Herders and elephant keepers need to hear where a grazing animal is. Temples and garden owners buy the same kind of bell to hang from a beam. The product is a bronze animal bell with a loose clapper and a tether that clips on and off with one hand. On an animal it lies against the flank, so it must not stand out far. It must also stand on its own mouth on a table.

It lives outdoors in rain, dust and sweat, with no oiling. Clappers work loose and wear. A village workshop must be able to tighten one from outside with a single hand tool, and replace it without heating or bending the bell. Buyers expect a dark, traditional look with relief ornament that does not rub off.

We make 300 a year. We are a small art foundry with sand and investment casting, fettling, patination, a machine shop, a smithy and welding. Local firms do laser cutting, pressing, wire forming, forging, plating and leatherwork, and merchants supply fasteners, rope, chain and rigging hardware.

| Target | Limit |
|---|---|
| Bell without tether, height x width x depth | at most 325 x 240 x 140 mm |
| Total mass | at most 7.5 kg |
| Reach from the bell's hanging point to the ring it clips to | 700 to 900 mm |
| Pull on everything that carries the bell | 300 N, no permanent set |
| Hand pull along the clapper, anywhere in its swing | 200 N, no permanent set |
| Clapper swing at first strike | 10 to 15 degrees |
| Strike height above the rim, on every side | 20 to 35 mm |
| Clapper clear of the table | at least 5 mm |
| Ring or staple that the clip must take | bar up to 10 mm |
| Thumb force to open the clip | 4 to 20 N |
| Works cost | at most 180 euros |

---

## What the loads and limits ask

At the 7.5 kg limit the bell weighs 74 N, so the 300 N pull is about four times its weight and covers a snatch by the animal. It runs through the loop, the tether and the clip. The 200 N hand pull runs through the clapper and whatever holds it. It is worst at the end of the swing, where it also bends the support.

The depth limit, the mass limit and the strike height shape the bell. The workshop repair shapes the crown.

## A flattened bell

A round bell is simplest to mould, but 140 mm of depth allows only a 140 mm mouth. I flatten the bell instead: two broad, slightly domed faces cut from a round dome. The skirt measures 213 x 122 mm, which gives about half as much mouth area again. With the ornament the bell is about 215 mm wide and 124 mm deep.

The wall is 5 mm, thickening to 6.5 mm at the skirt and 7.5 mm at the crown. The shell has roughly 0.12 m² of surface, so one more millimetre would add about 1 kg and break the mass limit.

The loop stands on the crown and tops out at 293 mm. Its bar is an oval of 15 x 13 mm with a 33 mm opening. Taken as a simple beam across its 48 mm span, it carries 300 N at about 13 MPa. Strength does not set its size. A heavy loop stays liquid longest, so one riser on it can feed the loop and the crown below.

## Casting the ornament with the wall

Sand casting is cheaper per mould, but it would blur a plait whose strands stand only 0.55 mm proud. Riveted or soldered ornament can come off. Lost wax carries the plait, the crown cord and the arch ribs in one pour of phosphor bronze.

At 300 a year a wax die pays if the shape releases from it. The hollow narrows all the way up, so its core draws out of the mouth. Two slides form the faces and the loop, and two more the plait on the ends. The crown cord would catch in them, so it is laid on the wax by hand. The ball seat, the crown hole and a square recess under the crown are cast in. The rim is rounded at 1.5 mm. Patina and wax give the dark surface.

## Tightening the clapper from outside

A staple cast into the crown is cheap, but it cannot be tightened or replaced. A plain bolt needs a second tool inside the bell. I use an eye bolt, the hanger, with a square collar that cannot turn.

- **Hanger:** 6 mm rod in stainless steel 304 with an M6 thread, passing up through a 6.6 mm hole.
- **Collar:** 20 mm square and 4 mm thick, also 304, welded to the rod. It sits 2 mm deep in a 21 mm recess.
- **Top ball:** a 19 mm brass cap nut between the legs of the loop. A 10 mm hexagon at its foot takes one thin spanner from the front. It holds 9.5 mm of thread.

Tightening to 3 N m clamps the crown with about 3 / (0.2 x 0.006) = 2.5 kN. The collar tips over only at 2.5 kN x 10 mm = 25 N m.

At the full 28.2 degree swing, the 200 N pull passes 9.3 mm from the rod's centre just under the collar. That is 1.9 N m, or about 95 MPa with the direct pull, against a yield of 205 MPa. If dirt keeps the eyes from sliding on each other, it rises to about 120 MPa. Curvature makes the eye worse; I estimate 150 MPa there, to be tested. The thread ends 3 mm above the collar, out of this bending.

## Where the clapper strikes

The clapper is one phosphor bronze casting: a solid eye, a tapered stem and a 35 mm ball. A hardened steel ball would peen the wall. The eye is solid because stainless rod bends safely and cast bronze does not, so the hanger's eye is the one that closes.

The ball's centre hangs 25 mm above the rim, about 173 mm below the point where the two eyes roll. It meets a broad face at 12.2 degrees and 25 + 173 x (1 - cos 12.2°) = 29 mm above the rim. At the narrow ends it must swing 28.2 degrees, and the same sum gives 46 mm. Both miss the limits. Hanging the ball 11 mm lower would cure the height, but would leave the clapper 1 mm off the table and drop the broad-face strike below 20 mm. I keep the good strike on the broad faces. The ends must come in until the ball meets them within 15 degrees and 35 mm. With the ball's radius and the wall, a strike at 14 degrees leaves a skirt 2 x (173 x sin 14° + 17.5 + 6.5) = 132 mm wide, which gives up the mouth area won by flattening and may cost loudness.

## A tether that the cost aim allows

Natural-fibre rope and leather rot in rain. Welded chain is stronger than we need. Butted oval chain, 5 mm wire and 41 x 22 mm links, costs less and comes by the metre. Plated steel would be cheaper still, but plating wears where links rub, and the steel then rusts. Chain, wide links and hook are therefore all stainless steel, left bare, though it is brighter than the dark bell. If the butt carries nothing, the whole side takes 300 N x 8.5 mm, or about 225 MPa with the direct pull. Soft 304 yields at 205 MPa, so I specify cold-drawn 304 wire with a yield of at least 520 MPa.

A stock link is only 12 mm wide inside and will not go round the loop. We therefore bend two wider links, 42 x 26 mm, from the same 5 mm wire. One goes round the loop and one through the clip's eye. Their longer lever gives about 300 MPa, curvature included.

Twenty stock links and two wide ones make 20 x 31 + 2 x 32 = 684 mm. The clip adds about 116 mm.

## Buying the snap hook

A screw shackle needs two hands. A spring-gated snap hook needs one, and tooling our own for 300 a year would eat the cost aim. We buy a 135 mm stainless steel hook with a fixed eye.

The pull runs round its back and leaves the gate unloaded. The gate turns inward 26 degrees, which moves its middle 12 mm and opens more than 10 mm at the nose. The spring gives 140 N mm shut and 370 N mm open. Over 27.5 mm, that is 5 to 13.5 N at the middle of the gate. The knob on the nose covers the last 14 mm of the 55 mm gate. A thumb 15 mm wide, hard against the knob, presses 55 - 14 - 7.5 = 33.5 mm from the pin, where the gate starts to open at 140 / 33.5 = 4.2 N.

## Order of assembly

1. Strike the casting to reveal cracks, level the rim, then patinate and wax it.
2. Fit an open wide link at each end of the chain. Hang the snap hook in one and squeeze it shut.
3. Close the other wide link round a leg of the loop.
4. Weld the collar to the hanger and chase the thread.
5. Hook the clapper into the hanger's open eye and close that in a vice.
6. Pass the hanger up through the crown until the collar sits in its recess.
7. Screw on the top ball with medium thread locker and tighten it to 3 N m.
8. Proof-load the chain and ring the bell.

## Check against the brief

| Target | Verdict |
|---|---|
| Size | Met: 293 x 215 x 124 mm |
| Mass | Met: 6.7 kg |
| Reach | Met: about 800 mm |
| 300 N pull | Met by calculation for loop and wide links, about 300 MPa at worst; bought chain and hook to be tested |
| 200 N clapper pull | To be tested; 150 MPa estimated in the hanger's eye |
| First strike | Met at the broad faces, 12.2 degrees; missed at the narrow ends, 28.2 degrees |
| Strike height | Missed: 29 mm at the broad faces, but 46 mm at the narrow ends |
| Table clearance | Met: nearly 12 mm |
| Ring or staple | Met: 10 mm bar passes |
| Thumb force | Met by calculation at the gate's middle, 5 to 13.5 N; beside the knob it starts to open at 4.2 N, close to the limit; to be tested on the bought hook |
| Works cost | Not costed, which must be done from quotes before release; stock hook, butted chain and one-pour ornament serve it, but stainless steel for the tether adds to it |
| Tighten and replace | Met with a thin 10 mm spanner; hanger and clapper are replaced as a set. How long their dry eyes last is not shown and needs a swinging test |
| Weather | To be tested on the whole bell; the tether is bare stainless steel, with no plating to wear through |
| Dark look, lasting ornament | Ornament met: cast in one with the wall. Look open: the tether and the brass top ball are bright, and buyers have yet to be asked whether they accept that |

The butted links are the weakest part of the tether. If the hook is clipped back into its own chain, its 9 mm bend does not seat in a link's 8 mm end; I estimate 320 MPa there, to be tested. The hook's spring has little in hand: about 1,300 MPa fully open, against an estimated 1,350 MPa that it springs back from. A spring with more turns, wound further, would ease both that and the light start beside the knob, but it needs a wider pocket than the 7 mm drawn. The supplier must fit one, or show the wire's real limit, before we order. Chain lying on the shell damps the note, so the bell rings best when hung clear.

I have yet to put the narrower bell into the model below, and I will not release it without that. Its arch, ribs and ornament have to be drawn anew and the chain laid to suit, and a trial casting must show whether it is loud enough.

design.py (build123d, millimetres) builds the pieces and their assembly, and ends with product, the parts list, where each made piece names the folder of its shop programs. Its other words: bodies: what moves as one, the first standing still; joins: how the copies of a body hold; joints: a tree, each at 0 in the pose drawn; flexible: thin and springy; stops: copies that meet at the end of a range; springs: their two ends; order: each copy with the way it comes from, and how far; show: about six seconds of the product at work; set: formed after fitting; slack: loose by nature, but captive; in_place: wound, tied or threaded where it sits; yearly: how many are made in a year; spec: the ratings, loads, sizes and flows of such a product; turn: leaves its place by turning.

FILE: design.py
"""Cast bronze animal bell with clapper, chain and snap hook."""
from math import asin, degrees, radians, sin

from build123d import *


# Body: a round dome, flattened by two domed faces
ARCH = [(105, 0), (103.5, 70), (99, 120), (87, 170), (65, 205), (38, 223), (0, 231)]  # radius, height
FACE = [(-5, 59.5, 8, 1.5), (50, 59, 8, 1.5), (105, 58, 11, 2),
        (160, 53.5, 14, 2.5), (200, 44.5, 14, 3.5), (240, 26, 14, 4.5)]  # height, half depth, sag, height of the rib
FACE_SPAN = 110  # half the width over which a face sags
PANEL = [(86, -1), (84.5, 70), (80.5, 120), (69, 170), (45, 203), (0, 219)]  # inner edge of the arch rib
RIB_R = 1  # at the root of the rib
WALL, CEILING, CORNER_R = 5, 223, 6  # the hollow and its flat ceiling
SKIRT_H, SKIRT_PROUD, SKIRT_CORNER, EDGE_R = 26, 1.5, 3, 1.5
PLAIT_H, PLAIT_PROUD, PLAIT_ROW, SHOULDER_H = 5.6, 0.5, 1.3, 2
STRAND_L, STRAND_SHORT, STRAND_D, STRAND_PITCH, STRAND_SUNK = 6.5, 3.8, 1.8, 5, 0.35  # short strands carry the plait round the corners
PLAIT_LAY, CORD_LAY = 21, 30  # slant of the strands
CORD_X, CORD_Y = 48, 19  # oval of twisted cord round the loop
LOOP_HALF, LOOP_BAR, LOOP_THICK, LOOP_BEND, LOOP_TOP, FOOT_R = 24, 15, 13, 250, 293, 2
SEAT_W, SEAT_Z, SEAT_DROP, SEAT_SLOPE = 14, 230.5, 2.5, 15  # saddle between the legs, which the top ball sits on
CROWN_HOLE, KEY_DEPTH, KEY_PLAY = 6.6, 2, 0.5  # clears M6; a square recess under it keys the hanger's collar

# Top ball and hanger
BALL_D, BALL_Z = 19, 241.5
HEX_AF, HEX_H = 10, 3.5  # the ball's foot takes a thin 10 mm spanner (ISO 272) and is tightened to 3 Nm
THREAD, ENGAGED, TAP_DEPTH, DRILL_D, DRILL_DEPTH, DRILL_POINT = 6, 9.5, 14, 5, 16, 1.5  # ISO metric M6 x 1
HANGER_SHANK, HANGER_THREAD, HANGER_R, HANGER_NECK, HANGER_EYE = 23, 12, 9, 60, 315
HANGER_OPEN_R = 11  # the eye before it is closed round the clapper's
COLLAR_W, COLLAR_T, COLLAR_R, COLLAR_HOLE = 20, 4, 3, 6.2  # the hanger's square shoulder
HANGER_TIP, COLLAR_Z = SEAT_Z + ENGAGED, CEILING + KEY_DEPTH - COLLAR_T
PIVOT_Z = HANGER_TIP - HANGER_SHANK - HANGER_R * (2 * sin(radians(HANGER_NECK)) + 1)

# Clapper
CLAPPER_D, CLAPPER_Z, CLAPPER_FLAT, STEM_D = 35, 25, 13, 8  # the feeder is cut off at the flat
CLAPPER_WIRE, CLAPPER_R = 8, 10  # its solid eye
SWING, SWING_ENDS, TWIST = 12.2, 28.2, 25  # to either broad face, to either end, and about the stem
ROLL_H, EYE_PLAY = 5.5, 0.4  # the eyes touch and roll on each other; one centre above the hanger's wire, with play

# Chain, cut from the roll, with a wider link at each end: outside length and width, and centre-line radius of the ends
WIRE, BUTT_GAP, BUTT_OFF = 5, 0.6, 5
LINK, LOOP_LINK = (41, 22, 6.5), (42, 26, 9.5)
LINK_SPREAD = 50  # degrees that a loop link's back is bent when it is closed
LOOP_LINKS_AT = [Location((30.5, -3.5, 237), (173, -15, -158)), Location((223, 65.5, 9), (23, 24, 29))]  # round the loop's leg and the hook's eye
LINKS_AT = [Location(place, turn) for place, turn in [
    ((58, -6.5, 225), (65, 18, -33)),
    ((78.5, -5.5, 202.5), (128, -36, 134)),
    ((93.5, -1.5, 176), (71, 42, -58)),
    ((103, -0.5, 147), (101, -42, 104)),
    ((108, -1, 116.5), (79, 44, -81)),
    ((112.5, -1, 86), (104, -46, 101)),
    ((116, 1, 56.5), (92, 12, 92)),
    ((114.5, 3.5, 28.5), (140, 79, 41)),
    ((123.5, 4.5, 10.5), (164, -31, -160)),
    ((128.5, -8, 7), (-160, 22, 36)),
    ((134, -22.5, 10), (162, -7, -32)),
    ((135.5, -41.5, 13), (-47, 57, 141)),
    ((153, -48.5, 7.5), (-163, -15, -25)),
    ((158.5, -38.5, 12.5), (74, 44, -7)),
    ((168, -21.5, 8.5), (-178, 25, -136)),
    ((174, -12, 9.5), (13, 2, -3)),
    ((194.5, -3, 10), (-129, -22, 176)),
    ((197.5, 9, 8.5), (18, -23, -20)),
    ((195, 26, 8), (21, 22, 25)),
    ((209, 49, 7.5), (176, 29, 100))]]

# Snap hook, a bought unit, about its pin
BOW = [(0, 11), (-22, 24), (-55, 35), (-79, 16), (-70, -2), (-55, -5), (-46, -14)]  # centre line, from the head to the knob
BOW_D, BEND_D, NOSE_D, KNOB_D = 10, 9, 8, 10
RAMP_X, RAMP = 50, 30  # the gate's sloping seat runs on from the knob, so that a link slides over it
EYE_AT, EYE_R, EYE_BAR, EYE_BLEND = (29, 7), 17.5, 9, 9
FLARE = [(3, 5, 21, 13.5, 2), (9, 5.5, 16, 17, 4), (15, 6.5, 10.5, 28, 4.5), (21, 7, 6.5, 37, 3)]  # from head to eye: x, y, width, height, corner
HEAD = [(-8, -6), (8.5, -6), (8.5, 14), (-6, 21), (-21, 23)]  # outline of the cheeks
HEAD_T, HEAD_CORNER, SLOT_T, SLOT_PLAY = 14, 3, 9.6, 0.6
GATE_T, GATE_HUB, GATE_BOSS, GATE_L, GATE_BAR, GATE_EDGE, GATE_OPEN = 9, 6, 17, 55, 6.5, 1, 26
PIN_HEAD_D, PIN_HEAD_H, SINK_D = 7.5, 2, 5
PIN_D, TAIL_D, PIN_PLAY = 5.5, 3, 0.1  # a shoulder rivet, which is also the spring's arbor
POCKET_T, POCKET_L = 7, 15.5  # the spring's pocket in the gate
SPRING_WIRE, SPRING_R, SPRING_TURNS, SPRING_PITCH, SPRING_LEG = 1.5, 4, 3, 1.55, 13
SPRING_PRELOAD = 16  # degrees that the spring is wound with the gate shut: 140 N mm, and 370 N mm open
BACK_ANGLE = GATE_OPEN - degrees(SLOT_PLAY / GATE_BOSS)  # the back of the slot stops the gate
SPRING_V = BACK_ANGLE + degrees(asin((GATE_HUB + SLOT_PLAY - SPRING_R - SPRING_WIRE / 2) / SPRING_LEG))
SPRING_WOUND = 360 * SPRING_TURNS + 180 - SPRING_V
SPRING_H = SPRING_PITCH * SPRING_WOUND / 360
RAMP_AT = Location((-RAMP_X, -GATE_HUB), -RAMP)
UP = (Align.CENTER, Align.CENTER, Align.MIN)
HOOK_AT = Location((203, 99, 15.4), (2, -19, -60))


def arch(rows):
    """An arch on the XZ plane, through rows of half width and height."""
    with BuildSketch(Plane.XZ) as outline:
        with BuildLine():
            curve = Spline([(-x, z) for x, z in rows[:-1]] + rows[::-1], tangents=[(0, 1), (0, -1)])
            Line(curve @ 0, curve @ 1)
        make_face()
    return outline.sketch


def dome(inset=0):
    """The arch turned about the bell's axis."""
    curve = Spline(ARCH, tangents=[(0, 1), (-1, 0)])
    rows = [curve @ (k / 10) + (curve % (k / 10)).rotate(Axis.Z, 90) * inset for k in range(11)]
    with BuildPart() as turned:
        with BuildSketch(Plane.XZ):
            with BuildLine():
                Spline(rows, tangents=[(0, 1), (-1, 0)])
                Polyline(rows[-1], (0, 0), rows[0])
            make_face()
        revolve()
    return turned.part


def lens(depth, sag):
    """A level cut through the two faces."""
    with BuildSketch() as section:
        with BuildLine():
            for side in (1, -1):
                ThreePointArc((-FACE_SPAN, side * (depth - sag)), (0, side * depth), (FACE_SPAN, side * (depth - sag)))
                Line((side * FACE_SPAN, depth - sag), (side * FACE_SPAN, sag - depth))
        make_face()
    return section.sketch


def slab(inset=0, ribs=False):
    """All that lies between the two faces, or between the crests of their ribs."""
    return loft([Pos(0, 0, z) * lens(depth - inset + rib * ribs, sag) for z, depth, sag, rib in FACE])


def mouth(proud):
    """The outline of the skirt or the plait."""
    with BuildSketch() as outline:
        Circle(ARCH[0][0] + proud)
        add(lens(FACE[0][1] + proud, FACE[0][2]), mode=Mode.INTERSECT)
        fillet([v for v in outline.vertices() if abs(v.Y) > 1], SKIRT_CORNER + proud)
    return outline.sketch


def room():
    """The hollow of the bell, with the recess for the hanger's collar."""
    shapes = dome(WALL), slab(WALL)
    with BuildPart() as hollow:
        add(shapes[0])
        add(shapes[1], mode=Mode.INTERSECT)
        split(bisect_by=Plane.XY.offset(CEILING), keep=Keep.BOTTOM)
        fillet([e for e in hollow.edges() if e.length > CEILING and abs(e.center().Y) > CORD_Y], CORNER_R)
        with BuildSketch(Plane.XY.offset(CEILING)):
            RectangleRounded(COLLAR_W + 2 * KEY_PLAY, COLLAR_W + 2 * KEY_PLAY, COLLAR_R)
        extrude(amount=KEY_DEPTH)
        fillet(hollow.faces().sort_by(Axis.Z)[-1].edges(), KEY_PLAY)
    return hollow.part


def strand(length):
    with BuildPart() as twist:
        with BuildSketch(Plane.XZ):
            Ellipse(length / 2, STRAND_D / 2)
            split(bisect_by=Plane.XZ, keep=Keep.TOP)
        revolve(axis=Axis.X)
    return Pos(0, 0, -STRAND_SUNK) * twist.part


def strands():
    """The herringbone of the plait, and the twisted cord on the crown."""
    laid, long, short = [], strand(STRAND_L), strand(STRAND_SHORT)
    for side in mouth(SKIRT_PROUD + PLAIT_PROUD).edges():
        count = 2 * round(side.length / STRAND_PITCH)
        for k in range(count):
            spot, row = side @ ((k + 0.5) / count), (-1) ** k
            out = (spot - side.arc_center).normalized()
            at = Plane(spot + (0, 0, SKIRT_H + row * PLAIT_ROW), Vector(0, 0, 1).cross(out), out)
            laid.append(at.location * Rot(0, 0, -row * PLAIT_LAY) * (long if side.length > STRAND_L else short))
    oval, crown = Edge.make_ellipse(CORD_X, CORD_Y), dome()
    count = int(oval.length / STRAND_PITCH)
    for k in range(count):
        spot, out = crown.find_intersection_points(Axis(oval @ (k / count) + (0, 0, LOOP_TOP), (0, 0, -1)))[0]
        laid.append(Plane(spot, (oval % (k / count)).cross(out), out).location * Rot(0, 0, 90 + CORD_LAY) * long)
    return laid


def shell():
    """The solid bell above the skirt: each face is sunk inside its arch rib."""
    blank, crests, faces, outline = dome(), slab(ribs=True), slab(), arch(PANEL)
    with BuildPart() as panels:
        extrude(outline, FACE_SPAN, both=True)
        add(faces, mode=Mode.SUBTRACT)
        fillet([e for e in panels.edges() if e.length > CEILING and abs(e.center().Y) < FACE[0][1]], RIB_R)
    with BuildPart() as solid:
        add(blank)
        add(crests, mode=Mode.INTERSECT)
        add(panels.part, mode=Mode.SUBTRACT)
        split(bisect_by=Plane.XY.offset(SEAT_Z), keep=Keep.BOTTOM)
    return solid.part


def make_body():
    solid, hollow, ropes = shell(), room(), strands()
    skirt, plait, shoulder = mouth(SKIRT_PROUD), mouth(SKIRT_PROUD + PLAIT_PROUD), mouth(-SKIRT_PROUD / 2)
    root = CEILING - WALL
    with BuildPart() as body:
        extrude(skirt, SKIRT_H)
        extrude(Pos(0, 0, SKIRT_H) * plait, PLAIT_H / 2, both=True)
        loft([Pos(0, 0, SKIRT_H + PLAIT_H / 2) * plait, Pos(0, 0, SKIRT_H + PLAIT_H / 2 + SHOULDER_H) * shoulder])
        add(split(solid, Plane.XY.offset(SKIRT_H), mode=Mode.PRIVATE))
        with BuildLine(Plane.XZ) as loop:
            EllipticalCenterArc((0, LOOP_BEND), LOOP_HALF, LOOP_TOP - LOOP_BAR / 2 - LOOP_BEND, arc_size=180)
            for x in (LOOP_HALF, -LOOP_HALF):
                Line((x, root), (x, LOOP_BEND))
        with BuildSketch(Plane.XY.offset(root)):
            with Locations((LOOP_HALF, 0)):
                Ellipse(LOOP_BAR / 2, LOOP_THICK / 2)
        sweep(path=loop.wire())
        fillet(body.edges(Select.NEW).filter_by_position(Axis.Z, root, SEAT_Z), FOOT_R)
        with BuildSketch(Plane.XZ):
            with Locations((0, SEAT_Z)):
                Trapezoid(2 * LOOP_HALF, SEAT_DROP, SEAT_SLOPE, align=(Align.CENTER, Align.MAX))
            with Locations((0, root)):
                Rectangle(2 * LOOP_HALF, SEAT_Z - SEAT_DROP - root, align=(Align.CENTER, Align.MIN))
        extrude(amount=SEAT_W / 2, both=True)
        add(hollow, mode=Mode.SUBTRACT)
        fillet(body.edges().filter_by_position(Axis.Z, -EDGE_R, EDGE_R), EDGE_R)
        with Locations((0, 0, SEAT_Z)):
            Hole(CROWN_HOLE / 2, SEAT_Z - root)
        add(ropes)
    return body.part


def make_top_ball():
    with BuildPart() as ball:
        with Locations((0, 0, BALL_Z - SEAT_Z)):
            Sphere(BALL_D / 2)
        split(bisect_by=Plane.XY.offset(HEX_H))
        with BuildSketch():
            RegularPolygon(HEX_AF / 2, 6, major_radius=False)
        extrude(amount=HEX_H)
        Cylinder(THREAD / 2, TAP_DEPTH, align=UP, mode=Mode.SUBTRACT)
        Cylinder(DRILL_D / 2, DRILL_DEPTH, align=UP, mode=Mode.SUBTRACT)
        with Locations((0, 0, DRILL_DEPTH)):
            Cone(DRILL_D / 2, 0, DRILL_POINT, align=UP, mode=Mode.SUBTRACT)
    return ball.part


def make_hanger(eye_r=HANGER_R):
    """An eye bolt; the origin is its threaded tip. The same length of rod, bent to a wider eye_r, leaves the eye open."""
    with BuildPart() as hanger:
        with BuildLine(Plane.XZ) as path:
            Line((0, 0), (0, -HANGER_SHANK))
            neck = JernArc((0, -HANGER_SHANK), (0, -1), HANGER_R, HANGER_NECK)
            JernArc(neck @ 1, neck % 1, eye_r, -HANGER_EYE * HANGER_R / eye_r)
        with BuildSketch():
            Circle(THREAD / 2)
        sweep(path=path.wire())
    return hanger.part


def make_collar():
    with BuildPart() as collar:
        with BuildSketch():
            RectangleRounded(COLLAR_W, COLLAR_W, COLLAR_R)
        extrude(amount=COLLAR_T)
        Hole(COLLAR_HOLE / 2)
    return collar.part


def make_clapper():
    """The origin is the middle of the wire that it hangs on."""
    root, ball = (THREAD + CLAPPER_WIRE) / 2 + EYE_PLAY - 2 * CLAPPER_R, CLAPPER_Z - PIVOT_Z
    with BuildPart() as clapper:
        with BuildSketch(Plane.XZ) as half:
            Polygon((0, root), (0, ball), (STEM_D / 2 + 1, ball), (CLAPPER_WIRE / 2 - 0.25, root), align=None)
            with Locations((0, ball)):
                Circle(CLAPPER_D / 2)
            split(bisect_by=Plane.YZ)
            fillet(half.vertices().filter_by_position(Axis.X, STEM_D / 2, STEM_D), STEM_D)
        revolve()
        split(bisect_by=Plane.XY.offset(ball - CLAPPER_FLAT))
        with Locations(Location((0, 0, root + CLAPPER_R), (0, -90, 0))):
            Torus(CLAPPER_R, CLAPPER_WIRE / 2)
    return clapper.part


def link_path(size, spread=0):
    """The centre line, from one side of the butt round to the other. With its back bent less by spread, the link stands open."""
    length, width, end_r = size
    straight, half = (length - WIRE) / 2 - end_r, (width - WIRE) / 2
    side_r = (straight ** 2 + half ** 2 - end_r ** 2) / (2 * (half - end_r))
    side = degrees(asin(straight / (side_r - end_r)))
    off, gap, back = degrees(BUTT_OFF / side_r), degrees(BUTT_GAP / side_r) / 2, 2 * side - spread
    end = (end_r, 180 - 2 * side)
    with BuildLine() as path:
        last = CenterArc((0, side_r - half), side_r, off - gap - 90, gap - off - side)
        for radius, angle in (end, (side_r * 2 * side / abs(back), back), end, (side_r, side - off - gap)):
            last = JernArc(last @ 1, last % 1, radius, -angle)
    return path.wire()


def make_link(size=LINK, spread=0):
    path = link_path(size, spread)
    with BuildPart() as link:
        with BuildSketch(path ^ 0):
            Circle(WIRE / 2)
        sweep(path=path)
    return link.part


def make_loop_link(spread=0):
    return make_link(LOOP_LINK, spread)


def slot():
    """The room between the hook's cheeks."""
    with BuildPart() as gap:
        with BuildSketch():
            Circle(GATE_HUB + SLOT_PLAY)
            for corner in (Rot(0, 0, -BACK_ANGLE) * Pos(0, GATE_HUB + SLOT_PLAY), Pos(GATE_HUB + SLOT_PLAY, 0)):
                with Locations(corner):
                    Rectangle(GATE_L / 2, GATE_L / 2, align=Align.MAX)
        extrude(amount=SLOT_T / 2, both=True)
    return gap.part


def make_hook():
    cheeks = slot()
    with BuildPart() as head:
        with BuildSketch() as plan:
            Polygon(*HEAD, align=None)
            fillet(plan.vertices(), HEAD_CORNER)
        extrude(amount=HEAD_T / 2, both=True)
        fillet(head.edges().filter_by(Axis.Z, reverse=True), EDGE_R)
    with BuildPart() as opening:  # rounds the flare into the eye
        Cylinder(EYE_R + EYE_BAR / 2, 2 * HEAD_T)
        Torus(EYE_R - 0.45 * EYE_BAR + EYE_BLEND, EYE_BLEND, mode=Mode.SUBTRACT)
    with BuildPart() as eye:
        for x, y, width, height, corner in FLARE:
            with BuildSketch(Plane.YZ.offset(x)):
                with Locations((y, 0)):
                    RectangleRounded(width, height, corner)
        loft()
        with Locations(Location((*EYE_AT, 0), (90, 0, 0))):
            add(opening.part, mode=Mode.SUBTRACT)
            Torus(EYE_R, EYE_BAR / 2)
    with BuildPart() as hook:
        with BuildLine():
            bow = Spline(BOW)
        for along, d in ((0, BOW_D), (0.2, BOW_D), (0.4, BOW_D), (0.6, BEND_D), (0.75, BEND_D), (0.9, BEND_D), (1, NOSE_D)):
            with BuildSketch(Plane(bow @ along, (0, 0, 1), bow % along)):
                Circle(d / 2)
        sweep(path=bow, multisection=True)
        with Locations(BOW[-1]):
            Sphere(KNOB_D / 2)
        with Locations(RAMP_AT):
            Box(3 * BOW_D, BOW_D, 2 * BOW_D, align=(Align.CENTER, Align.MIN, Align.CENTER), mode=Mode.SUBTRACT)
        add([head.part, eye.part])
        add(cheeks, mode=Mode.SUBTRACT)
        with Locations((0, 0, HEAD_T / 2)):
            CounterSinkHole(TAIL_D / 2, SINK_D / 2, counter_sink_angle=90)
        Cylinder(PIN_D / 2, HEAD_T, align=(Align.CENTER, Align.CENTER, Align.MAX), mode=Mode.SUBTRACT)
    return hook.part


def make_gate():
    floor = SPRING_R + SPRING_WIRE / 2
    with BuildPart() as gate:
        with BuildSketch():
            Circle(GATE_HUB)
            Rectangle(GATE_BOSS, 2 * GATE_HUB, align=(Align.MAX, Align.CENTER))
        extrude(amount=GATE_T / 2, both=True)
        fillet(gate.edges().filter_by(Axis.Z, reverse=True).filter_by(Axis.Y, reverse=True), GATE_EDGE)
        for x, width, height, corner in ((GATE_BOSS, 2 * GATE_HUB, GATE_T, GATE_EDGE), (GATE_BOSS + GATE_BAR, GATE_BAR, GATE_BAR, 2 * GATE_EDGE),
                                         (GATE_L, GATE_BAR, GATE_BAR, 2 * GATE_EDGE)):
            with BuildSketch(Plane.YZ.offset(-x)):
                with Locations((width / 2 - GATE_HUB, 0)):
                    RectangleRounded(width, height, corner)
        loft(ruled=True)
        with Locations(RAMP_AT):  # the tip is bevelled to lie on the nose
            Box(3 * BOW_D, BOW_D, 2 * BOW_D, align=(Align.CENTER, Align.MAX, Align.CENTER), mode=Mode.SUBTRACT)
        with BuildSketch():  # the spring's pocket
            Circle(floor + PIN_PLAY)
            with Locations((0, -floor)):
                Rectangle(POCKET_L, 2 * GATE_HUB, align=(Align.MAX, Align.MIN))
            Rectangle(2 * GATE_HUB, 2 * GATE_HUB, align=Align.MIN)
        extrude(amount=POCKET_T / 2, both=True, mode=Mode.SUBTRACT)
        Hole(PIN_D / 2 + PIN_PLAY)
    return gate.part


def make_gate_pin():
    """Its shoulder bears under the upper cheek, and its tail is peened into the countersink."""
    top, shoulder = HEAD_T / 2, SLOT_T / 2
    with BuildPart() as pin:
        with BuildSketch(Plane.XZ):
            with BuildLine():
                Polyline((0, -top - PIN_HEAD_H), (0, top), (SINK_D / 2, top), (TAIL_D / 2, top - (SINK_D - TAIL_D) / 2),
                         (TAIL_D / 2, shoulder), (PIN_D / 2, shoulder), (PIN_D / 2, -top), (PIN_HEAD_D / 2, -top))
                TangentArc((0, -top - PIN_HEAD_H), (PIN_HEAD_D / 2, -top), tangent=(1, 0))
            make_face()
        revolve()
    return pin.part


def spring_path():
    with BuildLine() as path:
        coil = Helix(SPRING_PITCH, SPRING_H, SPRING_R, (0, 0, -SPRING_H / 2))
        for end, way in ((0, -SPRING_LEG), (1, SPRING_LEG)):
            Line(coil @ end, coil @ end + Vector((coil % end).X, (coil % end).Y).normalized() * way)
    return Rot(0, 0, -90) * path.wire()


def make_gate_spring():
    path = spring_path()
    with BuildPart() as spring:
        with BuildSketch(path ^ 0):
            Circle(SPRING_WIRE / 2)
        sweep(path=path, is_frenet=True)
    return spring.part


if __name__ == "__main__":
    link, loop_link = make_link(), make_loop_link()
    assembly = Compound(children=[
        Pos(0, 0, 0) * make_body(),  # Body-1
        Pos(0, 0, SEAT_Z) * make_top_ball(),  # Top ball-1
        Pos(0, 0, HANGER_TIP) * make_hanger(),  # Hanger-1
        Pos(0, 0, COLLAR_Z) * make_collar(),  # Collar-1
        Pos(0, 0, PIVOT_Z) * make_clapper(),  # Clapper-1
        *[place * loop_link for place in LOOP_LINKS_AT],  # Loop link
        *[place * link for place in LINKS_AT],  # Link
        HOOK_AT * make_hook(),  # Hook-1
        HOOK_AT * make_gate(),  # Gate-1
        HOOK_AT * make_gate_pin(),  # Gate pin-1
        HOOK_AT * make_gate_spring(),  # Gate spring-1
    ])


def point(place, spot):
    """A point of the piece that stands at that place."""
    return list((place * Pos(spot)).position)


def along(place, way):
    """A direction of the piece that stands at that place."""
    return list((place * Pos(way)).position - place.position)

links = [f"Link-{k + 1}" for k in range(len(LINKS_AT))]
chain, (first, last) = ["Loop link-1", *links, "Loop link-2"], LOOP_LINKS_AT
lines = [Edge.make_line((LOOP_HALF, 0, SEAT_Z), (LOOP_HALF, 0, LOOP_BEND)), first * link_path(LOOP_LINK),
         *(place * link_path(LINK) for place in LINKS_AT), last * link_path(LOOP_LINK),
         HOOK_AT * Location((*EYE_AT, 0), (90, 0, 0)) * Edge.make_circle(EYE_R)]
bearings = [list(sum(a.closest_points(b), Vector()) / 2) for a, b in zip(lines, lines[1:])]  # where one ring bears on the next
rings = ["bell", *(copy.lower() for copy in chain), "hook"]
gate_axis = {"at": point(HOOK_AT, (0, 0, 0)), "axis": along(HOOK_AT, (0, 0, -1))}

RATING, TUG = 300, 200  # newtons on loop, chain and hook, and of a hand on the clapper
m6 = {"d": THREAD, "pitch": 1, "from": [0, 0, 0]}
swung = Pos(0, 0, PIVOT_Z + HANGER_R) * Rot(0, SWING_ENDS, 0)  # the hanger's eye, along the clapper at the end of its swing
snap_hook = f"snap hook 135 mm with fixed eye, stainless steel, for {RATING} N or more, gate force 5 to 14 N at its middle ({SPRING_PRELOAD} deg of preload)"
product = {
    "name": "Bronze animal bell with chain and snap hook",
    "yearly": 300,
    "pieces": {
        "Body": {"folder": "body", "material": "phosphor bronze", "finish": "#4d483d bronze"},
        "Top ball": {"folder": "top_ball", "material": "brass C360", "finish": "#b08d50 brass",
                     "threads": [{**m6, "male": False, "to": [0, 0, TAP_DEPTH]}]},
        "Hanger": {"folder": "hanger", "material": "stainless steel 304", "finish": "stainless steel", "set": True,
                   "threads": [{**m6, "male": True, "to": [0, 0, -HANGER_THREAD]}]},
        "Collar": {"folder": "collar", "material": "stainless steel 304", "finish": "stainless steel"},
        "Clapper": {"folder": "clapper", "material": "phosphor bronze", "finish": "bronze"},
        "Loop link": {"folder": "loop_link", "material": "stainless steel 304", "finish": "stainless steel", "set": True},  # cold-drawn wire, yield 520 MPa or more
        "Link": {"bought": "oval chain 5 x 41 x 22, butted, cold-drawn stainless steel 304, yield 520 MPa or more, by the metre",
                 "material": "stainless steel 304", "finish": "stainless steel"},
        "Hook": {"bought": snap_hook, "material": "stainless steel 304", "finish": "stainless steel"},
        "Gate": {"bought": snap_hook, "material": "stainless steel 304", "finish": "stainless steel"},
        "Gate pin": {"bought": snap_hook, "material": "stainless steel 304", "finish": "stainless steel"},
        "Gate spring": {"bought": snap_hook, "material": "stainless spring steel 301", "finish": "stainless steel", "flexible": True},
    },
    "bodies": {"bell": ["Body-1"], "clapper": ["Clapper-1"], **{copy.lower(): [copy] for copy in chain},
               "hook": ["Hook-1", "Gate pin-1", "Gate spring-1"], "gate": ["Gate-1"]},
    "joins": [["Gate pin-1", "Hook-1", "stake"],
              ["Collar-1", "Hanger-1", "weld"],  # in a jig, a 3 mm TIG fillet under the collar; the thread is chased afterwards
              ["Top ball-1", "Hanger-1", "glue"]],  # medium thread locker
    "joints": [
        {"name": "swing", "type": "ball", "on": "bell", "moves": "clapper", "at": [0, 0, PIVOT_Z + ROLL_H], "axis": [0, 0, 1],
         "range": {"tilt": [-SWING_ENDS, SWING_ENDS], "lean": [-SWING, SWING], "turn": [-TWIST, TWIST]}, "slack": True},
        *({"name": moves, "type": "ball", "on": on, "moves": moves, "at": at, "axis": [0, 0, 1], "slack": True}
          for on, moves, at in zip(rings, rings[1:], bearings)),
        {"name": "gate", "type": "hinge", "on": "hook", "moves": "gate", **gate_axis, "range": [0, GATE_OPEN]},
    ],
    "stops": [*({"joint": joint, "at": side * end, "between": ["Clapper-1", "Body-1"]}
                for joint, end in (("swing.lean", SWING), ("swing.tilt", SWING_ENDS)) for side in (-1, 1)),
              *({"joint": "gate", "at": end, "between": ["Gate-1", "Hook-1"]} for end in (0, GATE_OPEN))],
    "springs": [{"copy": "Gate spring-1", "from": ["hook", point(HOOK_AT, spring_path() @ 1)], "to": ["gate", point(HOOK_AT, spring_path() @ 0)]}],
    "order": [
        {"put": ["Body-1"]},
        {"group": "chain", "steps": [
            *({"put": [copy], "in_place": "threaded"} for copy in links),  # one length of chain, which is bought ready linked
            {"put": ["Loop link-1"], "turn": {"at": point(first, (-9, 2, 0)), "axis": along(first, (0, 0, -1)), "angle": 90},
             "path": [along(first, (-2, 20, 2)), along(first, (30, 30, 0))]},
            {"put": ["Loop link-2"], "path": [along(last, (-20, 5, -2)), along(last, (-14, 48, -9))]},
            {"put": ["Hook-1", "Gate-1", "Gate pin-1", "Gate spring-1"], "path": [along(last, (14, -19, 3)), along(last, (20, -24, 0))],
             "turn": {"at": point(last, (11, 2, 0)), "axis": along(last, (0, 0, -1)), "angle": 125}}]},
        {"put": ["@chain"], "path": [[32, 14, 3], [60, 0, 40]]},
        {"group": "clapper", "steps": [
            {"put": ["Hanger-1"]},
            {"put": ["Collar-1"], "from": [0, 0, 1], "travel": HANGER_SHANK},
            {"put": ["Clapper-1"], "turn": {"at": [0, 0, PIVOT_Z + HANGER_R + 1], "axis": [0, 1, 0], "angle": 115}, "path": [[-4, 0, 4], [-25, 0, 12]]}]},
        {"put": ["@clapper"], "from": [0, 0, -1], "travel": HANGER_TIP + 10},
        {"put": ["Top ball-1"], "path": [[0, 0, ENGAGED + 1], [0, -2 * BALL_D, 0]]},
    ],
    "show": [*({"move": {"swing.lean": side * SWING}, "seconds": 0.4} for side in (1, -1, 1, -1, 0)),
             *({"move": {"swing.tilt": side * SWING_ENDS}, "seconds": 0.4} for side in (1, -1, 1, -1, 0)),
             {"move": {"gate": GATE_OPEN}, "seconds": 1.2}, {"move": {"gate": 0}, "seconds": 0.3}],
    "spec": {"grams": 6700, "loads": [
        {"on": "Body-1", "newtons": RATING, "way": [0, 0, 1], "at": [0, 0, LOOP_TOP - LOOP_BAR]},
        {"on": "Loop link-1", "newtons": RATING, "way": along(first, (1, 0, 0)), "at": point(first, (LOOP_LINK[0] / 2 - WIRE, 0))},
        {"on": "Link-1", "newtons": RATING, "way": along(LINKS_AT[0], (1, 0, 0)), "at": point(LINKS_AT[0], (LINK[0] / 2 - WIRE, 0))},
        {"on": "Hook-1", "newtons": RATING, "way": along(HOOK_AT, (-1, 0, 0)), "at": point(HOOK_AT, (BOW[3][0] + BEND_D / 2, BOW[3][1]))},
        {"on": "Clapper-1", "newtons": TUG, "way": [0, 0, -1], "at": [0, 0, CLAPPER_Z]},
        {"on": "Hanger-1", "newtons": TUG, "way": along(swung, (0, 0, -1)), "at": point(swung, (0, 0, THREAD / 2 - HANGER_R))}]},
}
